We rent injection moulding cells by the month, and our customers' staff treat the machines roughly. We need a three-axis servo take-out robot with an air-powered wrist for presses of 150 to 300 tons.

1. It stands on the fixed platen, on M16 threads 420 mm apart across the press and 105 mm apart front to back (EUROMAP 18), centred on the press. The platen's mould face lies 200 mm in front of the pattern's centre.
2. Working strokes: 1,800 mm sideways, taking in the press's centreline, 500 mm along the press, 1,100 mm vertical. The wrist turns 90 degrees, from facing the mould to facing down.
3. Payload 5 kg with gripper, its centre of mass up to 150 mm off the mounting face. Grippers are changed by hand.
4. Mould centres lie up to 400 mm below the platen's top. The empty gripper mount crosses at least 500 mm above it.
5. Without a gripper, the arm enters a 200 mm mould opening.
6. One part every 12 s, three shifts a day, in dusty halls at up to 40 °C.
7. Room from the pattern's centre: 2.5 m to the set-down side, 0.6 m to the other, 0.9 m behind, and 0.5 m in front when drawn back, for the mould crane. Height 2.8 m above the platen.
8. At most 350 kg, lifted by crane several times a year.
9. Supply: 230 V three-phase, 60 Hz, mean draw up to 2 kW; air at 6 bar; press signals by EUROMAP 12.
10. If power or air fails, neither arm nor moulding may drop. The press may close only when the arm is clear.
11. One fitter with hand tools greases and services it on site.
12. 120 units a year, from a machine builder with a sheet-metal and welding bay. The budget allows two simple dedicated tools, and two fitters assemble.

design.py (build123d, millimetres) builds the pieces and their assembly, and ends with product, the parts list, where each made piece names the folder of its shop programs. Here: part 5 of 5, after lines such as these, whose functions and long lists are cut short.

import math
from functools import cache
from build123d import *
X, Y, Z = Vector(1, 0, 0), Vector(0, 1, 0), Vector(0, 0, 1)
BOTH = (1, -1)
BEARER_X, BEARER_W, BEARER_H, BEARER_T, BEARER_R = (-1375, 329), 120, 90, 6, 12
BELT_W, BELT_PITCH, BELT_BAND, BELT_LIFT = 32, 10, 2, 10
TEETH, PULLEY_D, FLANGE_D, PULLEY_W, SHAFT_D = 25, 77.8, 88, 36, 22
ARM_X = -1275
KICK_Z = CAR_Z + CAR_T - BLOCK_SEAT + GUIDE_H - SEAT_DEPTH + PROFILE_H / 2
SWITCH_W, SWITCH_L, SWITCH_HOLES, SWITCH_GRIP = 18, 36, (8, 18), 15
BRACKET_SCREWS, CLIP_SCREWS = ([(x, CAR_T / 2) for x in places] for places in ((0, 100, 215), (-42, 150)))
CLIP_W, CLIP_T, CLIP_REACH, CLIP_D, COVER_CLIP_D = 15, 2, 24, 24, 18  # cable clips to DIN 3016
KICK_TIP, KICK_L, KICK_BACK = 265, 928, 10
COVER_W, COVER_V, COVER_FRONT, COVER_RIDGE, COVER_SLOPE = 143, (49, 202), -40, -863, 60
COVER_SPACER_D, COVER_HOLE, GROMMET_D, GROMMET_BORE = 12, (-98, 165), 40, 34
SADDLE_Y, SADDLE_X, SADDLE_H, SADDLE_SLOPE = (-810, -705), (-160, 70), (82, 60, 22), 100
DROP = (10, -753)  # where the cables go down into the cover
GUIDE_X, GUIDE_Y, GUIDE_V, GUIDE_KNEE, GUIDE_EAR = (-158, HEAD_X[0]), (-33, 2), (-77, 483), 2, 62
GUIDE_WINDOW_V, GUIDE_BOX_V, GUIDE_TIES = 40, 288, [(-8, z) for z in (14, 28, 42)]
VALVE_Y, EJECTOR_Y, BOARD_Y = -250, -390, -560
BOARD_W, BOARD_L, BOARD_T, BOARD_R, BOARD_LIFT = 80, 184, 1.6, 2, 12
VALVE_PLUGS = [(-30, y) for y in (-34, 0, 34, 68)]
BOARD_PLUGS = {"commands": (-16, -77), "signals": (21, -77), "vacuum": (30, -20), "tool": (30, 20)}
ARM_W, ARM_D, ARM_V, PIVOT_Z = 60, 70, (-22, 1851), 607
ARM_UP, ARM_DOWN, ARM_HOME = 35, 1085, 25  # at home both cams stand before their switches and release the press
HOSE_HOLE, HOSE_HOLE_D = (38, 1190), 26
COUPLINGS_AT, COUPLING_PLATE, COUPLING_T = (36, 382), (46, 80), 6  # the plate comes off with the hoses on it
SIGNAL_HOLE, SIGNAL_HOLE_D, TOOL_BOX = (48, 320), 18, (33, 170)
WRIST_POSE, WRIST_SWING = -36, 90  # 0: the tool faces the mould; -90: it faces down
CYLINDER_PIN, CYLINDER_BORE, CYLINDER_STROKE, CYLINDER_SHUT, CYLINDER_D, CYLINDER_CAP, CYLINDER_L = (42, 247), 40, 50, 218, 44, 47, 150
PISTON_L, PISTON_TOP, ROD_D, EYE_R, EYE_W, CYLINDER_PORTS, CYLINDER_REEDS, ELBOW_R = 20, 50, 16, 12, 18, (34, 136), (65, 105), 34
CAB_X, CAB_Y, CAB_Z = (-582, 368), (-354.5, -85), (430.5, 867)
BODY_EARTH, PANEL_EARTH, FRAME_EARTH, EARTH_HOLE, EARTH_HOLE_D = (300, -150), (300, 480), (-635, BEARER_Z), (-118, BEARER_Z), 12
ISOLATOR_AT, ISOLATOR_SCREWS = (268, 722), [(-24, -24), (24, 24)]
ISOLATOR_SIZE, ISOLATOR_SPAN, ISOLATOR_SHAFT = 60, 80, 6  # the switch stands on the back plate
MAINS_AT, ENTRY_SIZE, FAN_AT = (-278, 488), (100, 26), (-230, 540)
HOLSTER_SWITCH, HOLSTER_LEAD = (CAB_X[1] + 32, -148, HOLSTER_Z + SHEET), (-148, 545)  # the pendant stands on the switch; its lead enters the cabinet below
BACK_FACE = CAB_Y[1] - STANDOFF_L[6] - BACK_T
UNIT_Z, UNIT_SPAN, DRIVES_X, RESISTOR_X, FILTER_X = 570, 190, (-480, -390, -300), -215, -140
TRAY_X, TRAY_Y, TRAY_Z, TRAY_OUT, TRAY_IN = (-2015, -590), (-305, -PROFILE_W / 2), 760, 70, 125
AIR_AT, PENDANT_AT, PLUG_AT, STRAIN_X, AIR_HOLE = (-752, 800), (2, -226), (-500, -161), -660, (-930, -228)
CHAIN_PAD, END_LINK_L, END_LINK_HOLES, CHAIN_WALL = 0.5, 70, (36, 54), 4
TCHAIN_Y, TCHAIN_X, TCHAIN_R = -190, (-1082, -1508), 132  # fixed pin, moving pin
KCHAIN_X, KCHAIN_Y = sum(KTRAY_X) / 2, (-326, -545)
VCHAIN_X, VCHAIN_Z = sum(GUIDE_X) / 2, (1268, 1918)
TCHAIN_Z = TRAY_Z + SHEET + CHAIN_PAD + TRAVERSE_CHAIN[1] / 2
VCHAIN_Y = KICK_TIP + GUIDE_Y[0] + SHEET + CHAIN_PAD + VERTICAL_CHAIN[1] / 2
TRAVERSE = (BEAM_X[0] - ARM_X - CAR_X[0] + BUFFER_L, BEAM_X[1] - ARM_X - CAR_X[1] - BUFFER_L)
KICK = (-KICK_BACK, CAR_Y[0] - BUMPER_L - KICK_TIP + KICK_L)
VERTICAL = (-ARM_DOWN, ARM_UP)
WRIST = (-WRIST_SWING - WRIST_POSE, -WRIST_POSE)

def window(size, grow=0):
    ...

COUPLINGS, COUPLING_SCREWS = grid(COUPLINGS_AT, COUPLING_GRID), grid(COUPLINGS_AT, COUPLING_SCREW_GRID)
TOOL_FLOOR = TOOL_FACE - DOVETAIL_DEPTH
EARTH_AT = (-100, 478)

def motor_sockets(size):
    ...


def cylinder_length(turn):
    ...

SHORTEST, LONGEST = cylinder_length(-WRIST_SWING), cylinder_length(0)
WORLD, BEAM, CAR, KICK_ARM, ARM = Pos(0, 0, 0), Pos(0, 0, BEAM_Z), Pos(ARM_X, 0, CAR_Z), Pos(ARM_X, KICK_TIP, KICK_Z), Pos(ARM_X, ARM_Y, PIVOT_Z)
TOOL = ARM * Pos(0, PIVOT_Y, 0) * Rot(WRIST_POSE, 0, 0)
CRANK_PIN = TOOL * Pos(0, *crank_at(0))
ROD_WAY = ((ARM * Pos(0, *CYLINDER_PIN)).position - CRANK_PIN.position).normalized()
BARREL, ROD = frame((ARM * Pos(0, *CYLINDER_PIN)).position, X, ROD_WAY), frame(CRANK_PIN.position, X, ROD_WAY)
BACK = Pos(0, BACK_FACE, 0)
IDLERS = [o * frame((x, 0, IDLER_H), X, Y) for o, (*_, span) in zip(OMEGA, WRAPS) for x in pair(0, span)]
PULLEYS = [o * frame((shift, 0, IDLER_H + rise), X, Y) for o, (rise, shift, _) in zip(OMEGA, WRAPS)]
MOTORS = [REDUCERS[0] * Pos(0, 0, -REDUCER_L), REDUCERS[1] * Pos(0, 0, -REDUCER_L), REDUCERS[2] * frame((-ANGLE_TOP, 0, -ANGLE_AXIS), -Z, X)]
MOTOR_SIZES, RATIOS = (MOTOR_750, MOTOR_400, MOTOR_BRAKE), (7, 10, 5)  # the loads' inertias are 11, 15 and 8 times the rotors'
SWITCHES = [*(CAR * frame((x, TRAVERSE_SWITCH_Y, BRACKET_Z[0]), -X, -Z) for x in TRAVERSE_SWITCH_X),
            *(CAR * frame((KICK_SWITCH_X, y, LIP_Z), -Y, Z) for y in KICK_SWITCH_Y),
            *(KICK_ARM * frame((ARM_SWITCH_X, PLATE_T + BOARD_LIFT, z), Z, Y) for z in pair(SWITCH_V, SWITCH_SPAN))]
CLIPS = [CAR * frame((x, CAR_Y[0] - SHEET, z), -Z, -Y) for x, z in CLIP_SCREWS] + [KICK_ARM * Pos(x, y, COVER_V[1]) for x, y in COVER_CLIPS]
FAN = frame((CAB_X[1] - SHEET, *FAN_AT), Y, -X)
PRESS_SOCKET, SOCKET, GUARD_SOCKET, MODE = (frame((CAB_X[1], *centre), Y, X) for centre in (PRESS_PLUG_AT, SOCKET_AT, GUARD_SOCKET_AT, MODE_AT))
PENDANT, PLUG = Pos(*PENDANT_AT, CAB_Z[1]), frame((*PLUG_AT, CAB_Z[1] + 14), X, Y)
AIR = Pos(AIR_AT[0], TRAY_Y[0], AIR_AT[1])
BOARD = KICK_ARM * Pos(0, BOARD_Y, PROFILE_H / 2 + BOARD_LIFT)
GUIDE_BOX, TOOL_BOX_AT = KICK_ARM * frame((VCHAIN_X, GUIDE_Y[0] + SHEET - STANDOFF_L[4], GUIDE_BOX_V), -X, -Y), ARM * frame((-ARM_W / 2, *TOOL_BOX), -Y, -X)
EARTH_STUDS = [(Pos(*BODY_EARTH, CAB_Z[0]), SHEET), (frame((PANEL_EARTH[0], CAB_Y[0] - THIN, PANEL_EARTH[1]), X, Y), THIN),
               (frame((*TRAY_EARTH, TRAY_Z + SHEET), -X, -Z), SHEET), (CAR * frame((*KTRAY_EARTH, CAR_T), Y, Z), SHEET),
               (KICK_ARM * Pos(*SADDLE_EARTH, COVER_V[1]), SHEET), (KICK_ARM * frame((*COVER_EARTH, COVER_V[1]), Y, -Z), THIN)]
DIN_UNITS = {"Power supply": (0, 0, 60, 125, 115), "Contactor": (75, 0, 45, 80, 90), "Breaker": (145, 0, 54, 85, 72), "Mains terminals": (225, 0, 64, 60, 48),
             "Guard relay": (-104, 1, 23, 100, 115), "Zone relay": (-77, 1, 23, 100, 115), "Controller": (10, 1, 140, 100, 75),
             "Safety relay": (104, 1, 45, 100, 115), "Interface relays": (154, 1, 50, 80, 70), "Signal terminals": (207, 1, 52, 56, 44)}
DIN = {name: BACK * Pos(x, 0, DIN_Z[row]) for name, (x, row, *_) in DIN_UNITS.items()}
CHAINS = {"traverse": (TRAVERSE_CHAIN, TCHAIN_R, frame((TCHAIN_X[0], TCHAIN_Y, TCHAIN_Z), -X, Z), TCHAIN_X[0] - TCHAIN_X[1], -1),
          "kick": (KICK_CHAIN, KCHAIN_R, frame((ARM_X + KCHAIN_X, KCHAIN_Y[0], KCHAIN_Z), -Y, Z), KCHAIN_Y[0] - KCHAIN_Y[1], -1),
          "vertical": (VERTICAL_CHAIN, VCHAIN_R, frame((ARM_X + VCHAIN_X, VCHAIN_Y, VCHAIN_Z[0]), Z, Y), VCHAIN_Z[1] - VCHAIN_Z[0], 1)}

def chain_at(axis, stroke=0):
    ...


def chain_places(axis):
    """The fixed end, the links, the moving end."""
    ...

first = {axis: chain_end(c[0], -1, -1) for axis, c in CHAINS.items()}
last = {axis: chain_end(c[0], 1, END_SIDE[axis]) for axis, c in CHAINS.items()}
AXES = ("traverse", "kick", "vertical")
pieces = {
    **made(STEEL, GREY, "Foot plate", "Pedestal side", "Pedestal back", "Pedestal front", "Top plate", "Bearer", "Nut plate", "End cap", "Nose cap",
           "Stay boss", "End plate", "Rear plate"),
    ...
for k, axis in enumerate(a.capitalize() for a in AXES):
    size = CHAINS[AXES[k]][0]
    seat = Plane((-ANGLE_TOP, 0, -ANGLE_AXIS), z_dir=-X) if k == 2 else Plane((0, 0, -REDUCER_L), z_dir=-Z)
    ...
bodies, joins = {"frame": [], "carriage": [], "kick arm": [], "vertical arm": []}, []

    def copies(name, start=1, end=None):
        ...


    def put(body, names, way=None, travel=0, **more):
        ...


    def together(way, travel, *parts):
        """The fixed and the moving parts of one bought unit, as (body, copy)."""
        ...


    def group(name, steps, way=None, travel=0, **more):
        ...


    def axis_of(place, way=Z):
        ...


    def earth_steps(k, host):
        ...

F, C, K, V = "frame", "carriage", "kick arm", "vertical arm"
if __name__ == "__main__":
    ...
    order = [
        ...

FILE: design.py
        *group("panel", [put(F, ["Louvred panel-1"]), *earth_steps(2, F),
                         put(F, ["Door coupling-1"], Y, 30), together(-Y, 30, (F, "Isolator plate-1"), (F, "Isolator knob-1")),
                         put(F, copies("Isolator screw", 1, 2), -Y, 25)], -Y, 100),
        put(F, copies("Panel knob", 1, 3), -Y, 15), put(F, copies("Panel screw", 1, 3), -Z, 15),
        together(Z, 60, ("pendant", "Pendant-1"), ("pendant", "Pendant screen-1"), ("pendant", "Stop button-1")), put("plug", ["Pendant plug-1"], Z, 30)]

    walls = ["Pedestal side-1", "Pedestal side-2", "Pedestal back-1", "Pedestal front-1"]
    joins += [[a, b, "weld"] for a in walls for b in ("Foot plate-1", "Top plate-1")] + [[a, b, "weld"] for a in walls[:2] for b in walls[2:]]  # MAG fillets
    joins += [["Bearer-1", b, "weld"] for b in ("End cap-1", "Nose cap-1", "Nut plate-1", "Nut plate-2")] + [["Cabinet body-1", f"Cabinet {b} end-1", "weld"]
            for b in ("entry", "fan")]  # the cabinet's seams are TIG welded
    joins += [["Kick tray-1", "Kick tray wall-1", "weld"]]  # spot welds along the lap
    joins += [[n, "Pedestal side-2", "weld"] for n in copies("Stay boss", 1, 2)]
    joins += [[n, f"{host}-1", "press"] for host, names in (
        ("Cabinet body", copies("Clinch nut", 3, 8) + copies("Standoff", 1, 4) + copies("Roof nut", 1, 2) + ["Earth stud-1"]),
        ("Cabinet fan end", copies("Press socket nut", 1, 4) + copies("Pendant socket nut", 1, 4) + copies("Guard socket nut", 1, 4) + copies("Holster nut", 1, 2)),
        ("Louvred panel", ["Earth stud-2"]), ("Back plate", copies("Unit nut", 1, 17)), ("Chain saddle", ["Earth stud-5"]),
        ("Cover", copies("Clinch nut", 1, 2) + copies("Hatch nut", 1, 6) + copies("Clip nut", 1, 2) + ["Earth stud-6"]),
        ("Switch bracket", copies("Switch nut", 1, 4)), ("Kick tray wall", copies("Switch nut", 5, 8)), ("Chain guide", copies("Box standoff", 1, 2)),
        ("Kick tray", copies("Riser nut", 1, 3) + ["Earth stud-4"]), ("Chain tray", copies("Air unit nut", 1, 2) + ["Earth stud-3"]),
        ("Kick arm", copies("Head dowel", 1, 2)), ("Wrist lever", copies("Wrist bush", 1, 2) + ["Crank pin-1"]),
        ("Tool plate", ["Tool stop pin-1", "Tool key pin-1"])) for n in names]
    joins += [[f"{name}-1", f"Mounting rail-{u[1] + 1}", "snap"] for name, u in DIN_UNITS.items()]

    # ---- Joints
    def joint(name, kind, on, moves, place, way, span=None, **more):
        return {"name": name, "type": kind, "on": on, "moves": moves, "at": list(place.position), "axis": list(way), **({"range": list(span)} if span else {}),
                **more}

    def bends(axis, stroke=0):
        headings = [0] + [p[2] for p in chain_at(axis, stroke)]
        return [b - a for a, b in zip(headings, headings[1:-1])]

    rod_now = cylinder_length(WRIST_POSE)
    joints = [joint("traverse", "slide", F, C, CAR, X, TRAVERSE), joint("kick", "slide", C, K, KICK_ARM, Y, KICK),
              joint("vertical", "slide", K, V, ARM, Z, VERTICAL),
              joint("wrist", "hinge", V, "tool", TOOL, X, WRIST), joint("barrel", "hinge", V, "barrel", BARREL, X, (-3, 3)),
              joint("piston", "slide", "barrel", "rod", ROD, -ROD_WAY, (SHORTEST - rod_now, LONGEST - rod_now)),
              joint("pendant", "slide", F, "pendant", PENDANT, Z, (0, 200), loose=True), joint("plug", "slide", F, "plug", PLUG, Z, (0, 200), loose=True)]
    loops, couples = [{"between": ["rod", "tool"], "at": list(CRANK_PIN.position), "axis": list(X)}], []
    for k, (axis, host, carrier, rider) in enumerate(zip(AXES, (F, C, K), (C, C, K), (C, K, V))):
        name, places = axis.capitalize(), chain_places(axis)
        joints += [joint(f"{axis} pulley", "hinge", carrier, f"{axis} pulley", PULLEYS[k], axis_of(PULLEYS[k])),
                   joint(f"{axis} rotor", "hinge", carrier, f"{axis} rotor", MOTORS[k], axis_of(MOTORS[k]))]
        couples += [{"follows": f"{axis} pulley", "drive": axis, "ratio": -360 / (TEETH * BELT_PITCH), "between": [f"Pulley-{k + 1}", f"{name} belt-1"],
                     "belt": f"{name} belt loop-1"},  # the belt stands, and the pulley runs along it
                    {"follows": f"{axis} rotor", "drive": f"{axis} pulley", "ratio": RATIOS[k],
                     "between": [f"{name} reducer input-1", f"{name} reducer output-1"], "unit": True}]
        for n in (2 * k + 1, 2 * k + 2):
            joints.append(joint(f"idler {n}", "hinge", carrier, f"idler {n}", IDLERS[n - 1], axis_of(IDLERS[n - 1])))
            couples.append({"follows": f"idler {n}", "drive": axis, "between": [f"Idler-{n}", f"{name} belt-1"], "friction": True})
        for n, bend in enumerate(bends(axis), 1):
            joints.append(joint(f"{axis} chain {n}", "hinge", f"{axis} chain {n - 1}" if n > 1 else host, f"{axis} chain {n}", places[n],
                                axis_of(places[0], -Y), (-bend - 0.2, CHAINS[axis][0][4] - bend), limp=True))
        loops.append({"between": [f"{axis} chain {n}", rider], "at": list(places[-1].position), "axis": list(axis_of(places[0], Y))})
    wrist_stops = (["Down stop screw-1", "Vertical arm-1"], ["Tool plate-1", "Face stop screw-1"])  # the piston has 2 mm to spare at each end
    stops = [{"joint": j, "at": at, "between": between} for j, span, ends in (
        ("traverse", TRAVERSE, (["Traverse buffer-1", "End plate-2"], ["Traverse buffer-2", "End plate-1"])),
        ("kick", KICK, (["Buffer-2", "Kick stop-1"], ["Buffer-1", "Rear plate-1"])),
        ("vertical", VERTICAL, (["Drop buffer-1", "Drop stop-1"], ["Buffer-3", "Head plate-1"])),
        ("wrist", WRIST, wrist_stops), ("piston", (SHORTEST - rod_now, LONGEST - rod_now), wrist_stops)) for at, between in zip(span, ends)]

    def belt_force(torque, ratio):
        """Newtons at the belt, with a reducer's efficiency of 0.95."""
        return round(0.95 * torque * ratio * 2000 * math.pi / (TEETH * BELT_PITCH))

    # Belts and pulleys run open: the robot works inside the guard fence of its press
    # 287 N hold the arm's 200 N with its load, and the brake holds 630 N; at full speed the motors turn at 3360, 3360 and 2400 rpm
    # The drives of traverse and kick limit the belt's pull to 900 and 700 N, which stops these axes from full speed in 0.22 and 0.13 s
    drives = [{"joint": axis, "by": [f"{axis.capitalize()} motor-1", f"{axis.capitalize()} motor shaft-1"], "rated": belt_force(torque, ratio),
               "peak": min(belt_force(3 * torque, ratio), limit), "speed": speed, "brake": axis == "vertical"}
              for axis, torque, ratio, limit, speed in zip(AXES, (2.4, 1.3, 2.4), RATIOS, (900, 700, 900), (2000, 1400, 2000))]
    drives.append({"joint": "wrist", "by": ["Wrist cylinder-1", "Piston rod-1"], "rated": 12, "peak": 19,
                   "speed": 180})  # at 6 bar 633 N pull on an arm of 19 with the tool down, and 754 N push on 25 where it faces the mould

    # ---- One cycle: into the mould, grip, strip, out, and set down. The chains roll along link by link.
    show, pose = [], {"traverse": 0, "kick": 0, "vertical": 0, "wrist": 0}
    for goal, frames in (({"vertical": ARM_HOME}, 2), ({"traverse": 920, "wrist": WRIST[1]}, 11), ({"vertical": -1000}, 9), ({"kick": 400}, 6), ({"kick": 200}, 4),
                         ({"vertical": ARM_HOME}, 9), ({"traverse": -400, "kick": 60, "wrist": WRIST[0]}, 13), ({"vertical": -500}, 6),
                         ({"vertical": ARM_HOME}, 6), ({"traverse": 0, "kick": 0, "vertical": 0, "wrist": 0}, 6)):
        for k in range(1, frames + 1):
            move = {j: round(pose[j] + (to - pose[j]) * (1 - math.cos(math.pi * k / frames)) / 2) for j, to in goal.items()}
            links = {f"{axis} chain {n}": bend - rest for axis in AXES
                     for n, (bend, rest) in enumerate(zip(bends(axis, (pose | move)[axis]), bends(axis)), 1)}
            show.append({"move": move | links, "seconds": 0.1, "steady": True})
        pose |= goal

    # ---- Cables and hoses. A way is a list of (body, point, direction). Plugs, lugs and hose fittings are left off their ends
    def led(body, corners, radius, place=WORLD):
        """Straight from corner to corner of a link, and round each of them."""
        points = [(place * Pos(c)).position for c in corners]
        ways = [(b - a).normalized() for a, b in zip(points, points[1:])]
        way = [(body, points[0], ways[0])]
        for corner, come, go in zip(points[1:], ways, ways[1:]):
            reach = radius * math.tan(math.radians(come.get_angle(go)) / 2)
            way += [(body, corner - come * reach, come), (body, corner + go * reach, go)]
        return way + [(body, points[-1], ways[-1])]

    def in_chain(axis, host, rider):
        places, pitch = chain_places(axis), CHAINS[axis][0][0]
        stations = [(host, places[0], -END_LINK_L / 2), *((f"{axis} chain {n}", p, pitch / 2) for n, p in enumerate(places[1:-1], 1)),
                    (rider, places[-1], END_LINK_L / 2)]
        return [(body, (p * Pos(s, 0, 0)).position, axis_of(p, X)) for body, p, s in stations]

    def beside(way, side, across, up=0):
        """A lane of a bundle: so far toward side, and square to that, without twist."""
        lane, last = [], way[0][2]
        for body, point, heading in way:
            if (hinge := last.cross(heading)).length > 1e-6:
                side = side.rotate(Axis((0, 0, 0), hinge), last.get_angle(heading))
            lane.append((body, point + side * across + heading.cross(side) * up, heading))
            last = heading
        return lane

    def cable(d, finish, *legs):
        stations = [s for leg in legs for s in leg]
        stations = [s for s, before in zip(stations, [None] + stations) if not before or (s[1] - before[1]).length > 1]
        return {"d": d, "finish": finish, "through": [[body, [round(v, 2) for v in point], [round(v, 4) for v in heading]]
                for body, point, heading in stations]}

    def at(place, *point):
        return (place * Pos(*point)).position

    def end(way, k=-1):
        return way[k][1]

    def terminal(name, top, across=0):
        """Where a wire enters a unit on the rails, from above (1) or below (-1)."""
        return at(DIN[name], across, -25, top * DIN_UNITS[name][3] / 2)

    def wire(d, finish, start, level, goal):
        """Up or down to a level in the cabinet, along it, and into its terminal."""
        return cable(d, finish, led(F, [start, (start.X, start.Y, level), (goal.X, goal.Y, level), goal], 3.6 * d))

    CABLE, MOTOR_CABLE, HOSE, EARTH = "#55585c rubber", "#202124 rubber", "#17181a rubber", "#6f9c2e rubber"
    traverse_chain, kick_chain = in_chain("traverse", F, C), in_chain("kick", C, K)
    plug_y, aisle_y, floor_z, low = BACK_FACE - 184, CAB_Y[0] + 20, CAB_Z[0] + 22, CAB_Z[0] + 10
    tray_x, roof_z, wall_y = ARM_X + KCHAIN_X, KICK_Z + COVER_V[1], KICK_TIP + SADDLE_Y[1]

    def from_drive(slot, plug, lane):
        """From a drive's plug through the entry and the strain relief, along the tray and through the traverse chain."""
        run, x, y, z = beside(traverse_chain, Y, lane, 3), DRIVES_X[slot] - 21, aisle_y + 12 * plug, UNIT_Z + 45 * plug
        return led(F, [(x, plug_y, z), (x, y, z), (x, y, end(run, 0).Z), (x, end(run, 0).Y, end(run, 0).Z), end(run, 0)], 32 - 7 * plug) + run

    def from_terminals(across, level, goal, name="Signal terminals"):
        """From a unit on the upper rail under the cabinet's roof and out through the entry."""
        start = terminal(name, 1, across)
        return led(F, [start, (start.X, start.Y, level), (start.X - 300, goal.Y, level), (CAB_X[0] + 80, goal.Y, level), (CAB_X[0] + 25, goal.Y, goal.Z), goal], 32)

    def to_kick_arm(way, lane, up=0, radius=31):
        run, last = beside(kick_chain, X, lane, up), end(way)
        return way + led(C, [last, (end(run, 0).X, last.Y, last.Z), (end(run, 0).X, last.Y, end(run, 0).Z), end(run, 0)], radius) + run

    def in_clip(down, out):
        return at(CLIPS[0], CLIP_REACH + down, 0, CLIP_D / 2 + CLIP_T + out)

    def down_from_tray(way, x, clip, reach, *corners, radius=31):
        """Through the tray's floor, and through the clips on the carriage's rear edge as far as reach."""
        last = end(way)
        return way + led(C, [last, (x, last.Y, last.Z), (x, last.Y, clip.Z), clip - X * 32, (reach, clip.Y, clip.Z), *corners], radius)

    def into_cover(way, bend, aside, *corners, radius=31):
        drop = at(KICK_ARM, *DROP, COVER_V[1]) + aside
        return way + led(K, [end(way), (end(way).X, wall_y - bend, end(way).Z), drop + Z * 36, drop - Z * 40, *corners], radius)

    def socket(k, plug, out=0):
        return at(MOTORS[k], MOTOR_SIZES[k][0] / 2 + 16 + out, 0, motor_sockets(MOTOR_SIZES[k])[plug][0])

    def board_plug(place, lift=0):
        return at(BOARD, *place, BOARD_T + 9 + lift)

    def on_head(x, y, z):
        return at(KICK_ARM, x, y, z)

    # Supply rails, and what hangs on them:
    #   230 V three-phase, 30 A: mains cable 4 x 4 mm2, terminals, isolator, breaker C16, line filter, contactor, three drives of 5 A (15 A peak)
    #   24 V 5 A from the power supply: controller 0.6 A, three safety relays and contactor coil 0.6 A, brake 0.5 A, fan 0.2 A, pendant 0.35 A, valves and sensors 0.5 A
    #     and the drives' logic 1.2 A: a two-core lead from the signal terminals, looped from drive to drive, feeds it and the brake output past the contactor
    #   each motor: its own drive, a power cable 4 x 1.5 mm2 (the vertical one with two more cores from the drive's brake output) and an encoder cable
    #   the pendant's stop button, the press's stop and the guard relay: safety relay. At once it has the drives ramp down and takes the 24 V off the valves'
    #     commands; 0.5 s later it drops the contactor and, by a wire to each, the drives' safe torque off (stop category 1). A dead drive shorts its motor
    #   guard relay: the key switch gives it the fence's gate, by the guard socket, for automatic running, or the pendant's enabling switch for setting up
    #   holster switch: own lead to the controller, which runs automatically only while the pendant presses it
    #   zone relay: both vertical switches (arm up) or both traverse switches (outside the press) close it; its contacts give the press "mould area free"
    #     and the controller reads all four: the traverse switch on the cabinet's side, alone, is the limit at both ends
    #   kick switches, air pressure switch: own leads to the signal terminals and the controller's inputs
    #   valves, vacuum switch, reed switches, gripper signals: valve and sensor board, and its trunk cable to the signal terminals
    #   fan: signal terminals; the press's other signals: interface relays; the drives share one DC link and its braking resistor
    #   earth: from the terminals to back plate, cabinet, panel, bearer and chain tray, and through the chains to kick tray, saddle and cover, on spots
    #     masked from the coat; each motor by a core of its power cable
    #   air at 6 bar: filter regulator, valve block; valve 1 to the wrist, valve 2 to the ejector and its vacuum coupling, valves 3 and 4 to three couplings
    #   valve 2's other port pilots the ejector's release valve, which vents the cups behind the check valve and so lets the moulding go
    #   without current the pilot checks lock the wrist, with or without air, and the other valves stay as they were
    #   the pilot checks of valves 3 and 4 keep a gripper clamped without air; vents in its tubes let that air out by hand
    #   the spare valve port is plugged; the air runs only in bought units and hoses, which are drawn without their passages
    cables = []
    for plug, d in enumerate((9, 7)):  # power, then encoder
        goal, clip, turn = socket(0, plug), in_clip(5 - 10 * plug, 5), socket(0, plug, 48 + 12 * plug).X
        cables.append(cable(d, MOTOR_CABLE, down_from_tray(from_drive(1, plug, 4 + 10 * plug), tray_x - 8, clip, turn, (turn, goal.Y, clip.Z),
                                                           (turn, goal.Y, goal.Z), goal)))
        goal, clip, riser = socket(1, plug), in_clip(10 * plug - 5, -5), ARM_X + CLIP_SCREWS[1][0] + 48 + 12 * plug
        cables.append(cable(d, MOTOR_CABLE, down_from_tray(from_drive(2, plug, 24 + 10 * plug), tray_x - 8, clip, riser, (riser, clip.Y, goal.Z - 90),
                                                           socket(1, plug, 70), goal)))
        way = to_kick_arm(from_drive(0, plug, -16 + 10 * plug), 6 + 12 * plug)
        rear, front = (at(p, CLIP_REACH - 4 + 8.5 * plug, 0, COVER_CLIP_D / 2 + CLIP_T) for p in CLIPS[2:])
        over = [(end(way).X, wall_y - 10 - 2 * plug, end(way).Z), (rear.X, wall_y - 24 - 10 * plug, roof_z + 95), rear - Y * 30, front + Y * (44 - 4 * plug),
                (front.X + 110, socket(2, plug, 56).Y, roof_z + 60)]
        cables.append(cable(d, MOTOR_CABLE, way, led(K, [end(way), *over, socket(2, plug, 44), socket(2, plug)], 30)))

    run, outlet, trunk = beside(traverse_chain, Y, -27, 3), at(AIR, 58, -30, -66), BOARD_PLUGS["commands"]
    cables.append(cable(9, CABLE, into_cover(to_kick_arm(from_terminals(-20, 815, end(run, 0)) + run, -6), 20, X * 6, board_plug(trunk, 59), board_plug(trunk))))
    tail = [board_plug(trunk) - X * 4, board_plug(trunk, 20) - X * 4, board_plug(BOARD_PLUGS["signals"], 20), board_plug(BOARD_PLUGS["signals"])]
    cables.append(cable(6, CABLE, led(K, tail, 19)))  # its signal cores go on to the second plug
    run = beside(traverse_chain, Y, AIR_HOLE[1] - TCHAIN_Y)
    way = led(F, [outlet, outlet + X * 32, outlet + (32, 10, -135), outlet + (-55, 35, -135), (*AIR_HOLE, TRAY_Z - 45), (*AIR_HOLE, TCHAIN_Z), end(run, 0)],
              28) + run
    cables.append(cable(8, CABLE, into_cover(to_kick_arm(way, -18), 10, X * -6, on_head(-50, -680, 164), on_head(-50, VALVE_Y - 100, 164),
                                             on_head(-28, VALVE_Y - 100, 96), on_head(-28, VALVE_Y - 46, 96))))

    for k, switch_at in enumerate(SWITCHES[:4]):  # the carriage's switches
        run, tail = beside(traverse_chain, Y, 10 * k, -5), at(switch_at, 0, 0, SWITCH_W / 2)
        if k < 2:
            way = from_terminals(6 * k - 3, 826, end(run, 0), "Zone relay") + run
            way = down_from_tray(way, tray_x + 10, in_clip(9.5 - 9.5 * k, 9.5 * k), tail.X - 40, tail - Y * 28, tail, radius=15)
        else:
            last, x = end(run), tray_x - 18 - 6 * (k - 2)
            way = from_terminals(6 * k - 20, 826, end(run, 0)) + run + led(C, [last, (x, last.Y, last.Z), (x, tail.Y, last.Z), (x, tail.Y, tail.Z), tail], 15)
        cables.append(cable(4, MOTOR_CABLE, way))
    lane, goal = Vector(STRAIN_X - 25, TCHAIN_Y - 10, TCHAIN_Z + 5), at(AIR, -43, -30, -40)
    cables.append(cable(4, MOTOR_CABLE, from_terminals(8, 826, lane), led(F, [lane, lane - X * 30, lane + (-80, 0, 50), goal + Z * 90, goal], 20)))

    # From the cover through the vertical chain into the arm: six hoses and the gripper's signal cable, in one bundle
    side_hole, window, arm_hole = on_head(-COVER_W / 2, *COVER_HOLE), on_head(VCHAIN_X, GUIDE_Y[0], GUIDE_WINDOW_V), at(ARM, 7, *HOSE_HOLE)
    run, inside = in_chain("vertical", K, V), side_hole + X * COVER_W / 2
    bundle = (led(K, [inside - Y * 35, inside, side_hole - X * 74, side_hole + (-80, -27, -62), window - Y * 67, (window.X, VCHAIN_Y, window.Z), end(run, 0)],
                  30) + run
              + led(V, [end(run), end(run) - Z * 28, arm_hole - X * 77, arm_hole, arm_hole - Z * 700], 30))
    lanes = [beside(bundle, X, 6.5 * math.cos(k * math.pi / 3), 6.5 * math.sin(k * math.pi / 3)) for k in range(6)] + [bundle]
    gland, signal_hole = at(TOOL_BOX_AT, 0, 78, 20), at(ARM, -ARM_W / 2, *SIGNAL_HOLE)
    elbows = [at(BARREL, 0, -ELBOW_R, 16 - port) for port in CYLINDER_PORTS]
    goals = [[at(ARM, 0, 14, 290), at(ARM, 0, 14, 262), elbows[0] + ROD_WAY * 10, elbows[0]],
             [at(ARM, -10.5, 14, 290), at(ARM, -10.5, 14, 262), elbows[0] - X * 10.5, elbows[1] + (-10.5, 0, 0) + ROD_WAY * 36, elbows[1] + ROD_WAY * 10, elbows[1]]]
    goals += [[at(ARM, 5 - 10 * (z > COUPLINGS_AT[1]), y, 440), at(ARM, 5 - 10 * (z > COUPLINGS_AT[1]), y, z), at(ARM, 2 - ARM_W / 2, y, z)] for y, z in COUPLINGS]
    goals.append([signal_hole + (26, 3, 90), signal_hole + (26, 3, 0), signal_hole + (-21, 3, 0), gland + (0, 3, 20), gland + (0, 3, 0)])
    for k, (lane, goal) in enumerate(zip(lanes, goals)):
        first, valve_y = end(lane, 0), KICK_TIP + VALVE_Y + (-33, -33, 11, 11, 33)[min(k, 4)]
        start = [(ARM_X + BOTH[k % 2] * 8, valve_y, z) for z in (KICK_Z + 136, first.Z)] + [first - Y * 20]
        if k == 5:  # vacuum
            start = [on_head(0, EJECTOR_Y + 37, 120), on_head(0, EJECTOR_Y + 58, 120), (first.X, KICK_TIP + EJECTOR_Y + 70, first.Z)]
        if k == 6:  # signals
            plug = board_plug(BOARD_PLUGS["tool"])
            start = [plug, (plug.X, plug.Y, first.Z), (plug.X, first.Y - 90, first.Z), first - Y * 30]
        cables.append(cable(6, CABLE if k in (3, 6) else HOSE, led(K, [*start, first], 20), lane, led(V, [end(lane), end(lane) - Z * 20, *goal], 19.5)))
    reed = at(BARREL, 3, -CYLINDER_D / 2 - 3.5, -CYLINDER_REEDS[0])
    cables.append(cable(3.5, MOTOR_CABLE, led(V, [reed, reed + (8, 0, 14), at(ARM, 10, 14, 240), at(ARM, 10, 14, 275), signal_hole + (26, -4, 0),
                                                  signal_hole + (-16, -4, 0), gland + (3, -4, 20), gland + (3, -4, 0)], 12)))  # reed switches
    for a in BOTH:  # the ejector's air, and the pilot of its release valve
        cables.append(cable(6, HOSE, led(K, [on_head(a * 42, VALVE_Y - 11, 120), on_head(a * 62, VALVE_Y - 11, 120), on_head(a * 62, EJECTOR_Y + 18, 120),
                                             on_head(a * 12, EJECTOR_Y + 18, 120)], 19)))

    for k, plug in enumerate(VALVE_PLUGS):  # three cores to the two solenoids of each valve
        coil = on_head(-34 + 2 * k, VALVE_Y + 33 - 22 * k, 136)
        cables.append(cable(3.5, MOTOR_CABLE, led(K, [board_plug(plug), board_plug(plug, 88 - 5 * k), coil + Z * (55 - 5 * k), coil], 14)))
    plug, goal = BOARD_PLUGS["vacuum"], on_head(0, EJECTOR_Y + 19, 154)
    cables.append(cable(4, MOTOR_CABLE, led(K, [board_plug(plug), board_plug(plug, 82), goal + Z * 30, goal], 15)))
    run, goal, passage = beside(traverse_chain, Y, -20, -5), at(GUIDE_BOX, 0, 71, 18), side_hole + (0, 11, 8)
    way = to_kick_arm(from_terminals(8, 834, end(run, 0), "Zone relay") + run, 0, 9, 20)
    cables.append(cable(5, CABLE, into_cover(way, 14, Y * -9, on_head(54, -715, 173), on_head(54, -450, 173), passage + X * 110, passage - X * 28, goal - Z * 34, goal,
                                             radius=17)))  # from the junction box to the zone relay
    for k, switch_at in enumerate(SWITCHES[4:]):  # the vertical switches
        tail, goal, outside = at(switch_at, 0, 0, SWITCH_W / 2), at(GUIDE_BOX, 16 + 6 * k, 55, 20), ARM_X + GUIDE_X[0] - 14 - 5 * k
        cables.append(cable(4, MOTOR_CABLE, led(K, [tail, (outside, tail.Y, tail.Z), (outside, goal.Y, KICK_Z + 130), goal - Z * 40, goal], 15)))

    # In the cabinet
    mains, goal = Vector(CAB_X[0] - 2, *MAINS_AT), terminal("Mains terminals", -1)
    cables.append(cable(13, MOTOR_CABLE, led(F, [mains, mains + X * 20, (mains.X + 62, mains.Y, floor_z + 5), (goal.X - 80, mains.Y, floor_z + 5),
            (goal.X, goal.Y, floor_z + 5), goal], 44)))
    isolator_in, isolator_out = (at(BACK, ISOLATOR_AT[0] + a * 20, -35, ISOLATOR_AT[1] - ISOLATOR_SIZE / 2) for a in BOTH)
    filter_in, filter_out = (at(BACK, FILTER_X, -40, UNIT_Z + b * 80) for b in (-1, 1))
    cables += [wire(7, MOTOR_CABLE, terminal("Mains terminals", 1), 640, isolator_in), wire(7, MOTOR_CABLE, isolator_out, 655, terminal("Breaker", 1)),
               wire(7, MOTOR_CABLE, terminal("Breaker", -1), floor_z, filter_in), wire(7, MOTOR_CABLE, filter_out, 677, terminal("Contactor", 1)),
               wire(5, MOTOR_CABLE, terminal("Breaker", -1, -18), 482, terminal("Power supply", -1)),
               wire(5, CABLE, terminal("Power supply", 1), 665, terminal("Signal terminals", -1)),
               wire(4, CABLE, terminal("Safety relay", -1, -6), 650, terminal("Contactor", 1, -14)),
               wire(7, CABLE, terminal("Controller", 1, 25), 815, terminal("Interface relays", 1, -12)),
               wire(7, CABLE, terminal("Signal terminals", -1, -16), 657, terminal("Controller", -1, 40)),
               wire(4, CABLE, terminal("Safety relay", 1), 803, terminal("Controller", 1, 45)),
               wire(4, CABLE, terminal("Signal terminals", -1, -8), 668, terminal("Safety relay", -1, 16)),
               wire(4, CABLE, terminal("Guard relay", 1, -6), 810, terminal("Safety relay", 1, -16)),
               wire(4, CABLE, terminal("Zone relay", -1), 660, terminal("Controller", -1, -55))]
    cables += [wire(5, MOTOR_CABLE, at(BACK, a + 12, -100, UNIT_Z + 85), 685, at(BACK, b, -100, UNIT_Z + 85))
               for a, b in zip(DRIVES_X, DRIVES_X[1:])]  # DC link
    for k, x in enumerate(DRIVES_X):  # supply, bus and safe torque off
        start, level, top = terminal("Contactor", -1, 14 * k - 14), floor_z + 8 + 7 * k, at(BACK, x - 10, -25, UNIT_Z + 85)
        cables += [cable(7, MOTOR_CABLE, led(F, [start, (start.X, start.Y, level), (start.X - 120, aisle_y + 10, level), (x - 21, aisle_y + 10, level),
                (x - 21, aisle_y + 10, UNIT_Z - 45), (x - 21, plug_y, UNIT_Z - 45)], 24)),
                   wire(5, CABLE, at(BACK, DRIVES_X[k + 1] - 24, -25, UNIT_Z + 85), 690, top) if k < 2 else wire(5, CABLE, terminal("Controller", 1, -60), 806, top),
                   wire(4, CABLE, terminal("Safety relay", 1, -10 + 5 * k) - Y * 20, 802 + 5 * k, at(BACK, x - 10, -45, UNIT_Z + 85))]

    def from_far_end(d, start, clear, level, goal):
        """From a socket or switch in the cabinet's far end, over the units and into a terminal."""
        return cable(d, CABLE, led(F, [start, start - X * clear, (start.X - clear, start.Y, level), (goal.X, goal.Y, level), goal], 3.6 * d))

    press_lead, pendant_lead = PRESS_SOCKET.position, SOCKET.position
    cables += [wire(5, MOTOR_CABLE, at(BACK, RESISTOR_X, -14, UNIT_Z + 82.5), 700, at(BACK, DRIVES_X[2] + 5, -60, UNIT_Z + 85)),
               cable(4, CABLE, led(F, [at(FAN, 40, -60, 30), at(FAN, 40, -100, 30), terminal("Signal terminals", -1, 16) - Z * 50,
                                       terminal("Signal terminals", -1, 16)], 15)),
               cable(10, CABLE, led(F, [press_lead, press_lead - X * 30, terminal("Interface relays", 1, 12) + Z * 50, terminal("Interface relays", 1, 12)], 34)),
               from_far_end(4, press_lead + (0, 14, 14), 20, 846, terminal("Safety relay", 1, 16)),
               from_far_end(4, press_lead + (0, 22, 14), 20, 852, terminal("Zone relay", 1, -8)),
               from_far_end(7, pendant_lead - Y * 4, 56, 838, terminal("Controller", 1, -30)),
               from_far_end(4, pendant_lead + (0, 4, 3), 46, 841, terminal("Safety relay", 1, 8)),
               from_far_end(4, pendant_lead + (0, 4, -3), 51, 857, terminal("Guard relay", 1, 0)),
               from_far_end(4, at(MODE, 0, 0, -45), 18, 830, terminal("Guard relay", 1, 6) - Y * 20),
               from_far_end(5, GUARD_SOCKET.position, 22, 846, terminal("Guard relay", 1, 6))]
    tail, goal, riser = Vector(HOLSTER_SWITCH) - Z * 40, terminal("Controller", 1, -45) - Y * 10, CAB_X[1] - 18
    cables.append(cable(4, CABLE, led(F, [tail, (tail.X, tail.Y, HOLSTER_LEAD[1]), (riser, tail.Y, HOLSTER_LEAD[1]), (riser, tail.Y, 831),
                                          (goal.X, goal.Y, 831), goal], 15)))  # holster switch
    stud_at, goal = at(BACK, EARTH_AT[0] + 4, -2.5, EARTH_AT[1]), terminal("Mains terminals", -1, -20)
    cables.append(cable(4, EARTH, led(F, [stud_at, (goal.X, goal.Y + 10, stud_at.Z), goal + Y * 10], 15)))
    body_lug, panel_lug, tray_lug, carriage_lug, saddle_lug, cover_lug = (at(stud, -4.5, 0, t + 3.2) for stud, t in EARTH_STUDS)
    to_body, to_panel, to_frame, to_chain = (terminal("Mains terminals", -1, across) for across in (28, 20, -28, 12))
    riser, bearer_lug, run = CAB_X[0] + 20, Vector(FRAME_EARTH[0], -BEARER_W / 2 - 2, FRAME_EARTH[1]), beside(traverse_chain, Y, -30, -5)
    for corners in ([to_body, (to_body.X, to_body.Y, body_lug.Z), body_lug],
                    [to_panel, to_panel - Z * 60, (140, -230, panel_lug.Z), (200, panel_lug.Y, panel_lug.Z), panel_lug],  # with slack to set the panel aside
                    [to_frame, (to_frame.X, to_frame.Y, low), (riser, EARTH_HOLE[0], low), (riser, *EARTH_HOLE), (FRAME_EARTH[0] + 7, *EARTH_HOLE), bearer_lug + X * 7],
                    [bearer_lug - X * 7, bearer_lug + (-7, -35, 0), tray_lug + X * 30, tray_lug]):
        cables.append(cable(4, EARTH, led(F, corners, 15)))
    first, last = end(run, 0), end(run)
    cables.append(cable(4, EARTH, led(F, [to_chain, (to_chain.X, to_chain.Y, low + 5), (riser, first.Y, low + 5), (riser, first.Y, first.Z), first], 15), run,
                        led(C, [last, (carriage_lug.X + 6, last.Y, last.Z), carriage_lug + (6, -40, 10), carriage_lug], 15)))
    run, drop = beside(kick_chain, X, -12, 9), at(KICK_ARM, DROP[0], DROP[1] + 9, COVER_V[1])
    first, last = end(run, 0), end(run)
    cables += [cable(4, EARTH, led(C, [carriage_lug, carriage_lug + (-4, -24, 8), (first.X - 8, TCHAIN_Y + 30, first.Z), first + Y * 40, first], 15), run,
                     led(K, [last, last + Y * 56, (saddle_lug.X, last.Y + 56, saddle_lug.Z + 6), saddle_lug], 15)),
               cable(4, EARTH, led(K, [saddle_lug + X * 9, saddle_lug + (24, 0, 16), drop + Z * 28, drop - Z * 26, cover_lug + (0, -24, -8), cover_lug], 13))]
    logic_in, logic_out = ([at(BACK, x + across, -140, UNIT_Z + 85) for x in DRIVES_X] for across in (12, -12))  # 24 V for the drives' logic and the brake
    start, goal, level = terminal("Signal terminals", -1, 8), logic_in[-1], 676
    cables.append(cable(5, CABLE, led(F, [start, (start.X, start.Y, level), (start.X, goal.Y, level), (goal.X, goal.Y, level), goal], 18)))
    cables += [wire(5, CABLE, a, level, b) for a, b in zip(logic_out[1:], logic_in)]

    heap = Edge.make_spline([Vector(x, y, CAB_Z[1] + z)
                             for x, y, z in ((-420, -125, 36), (-300, -120, 27), (-185, -150, 27), (-170, -240, 27), (-260, -305, 27), (-380, -300, 27),
                                             (-425, -235, 29),
                                                                         (-370, -175, 54), (-280, -150, 72), (-195, -180, 72), (-200, -250, 72),
                                                                         (-290, -255, 70), (-315, -205, 46), (-225, -205, 34))])
    coil, coil_r, quarters = [], 22, 4 * round(heap.length / 13)
    for k in range(quarters + 1):
        along = heap % (k / quarters)
        out = along.cross(Z).normalized().rotate(Axis((0, 0, 0), along), 90 * k)
        coil.append(("pendant", heap @ (k / quarters) + out * coil_r, (along.cross(out) * coil_r + along * 2).normalized()))
    cables.append(cable(7, HOSE, [("plug", at(PLUG, 52, 0, 36), X)], coil[2:], [("pendant", at(PENDANT, -128, 10, 30), X)]))

    product = {
        "name": "Three-axis servo take-out robot for injection moulding", "yearly": 120,
        "stands": False, "mounted": ["Foot plate-1"],
        "edge": [0, 1, 200],  # four M16 bolts hold it on the press's platen, and the arm dips past the platen's face
        "pieces": pieces, "bodies": bodies, "joins": joins, "joints": joints, "loops": loops, "couples": couples, "stops": stops, "drives": drives,
        "cables": cables, "order": order, "show": show,
        "tools": [{"on": "Tool plate-1", "at": list((TOOL * Pos(0, TOOL_FLOOR, 5)).position), "payload_kg": 5}],
        "spec": {"grams": 280000, "volts": 230, "watts": 2000},
    }
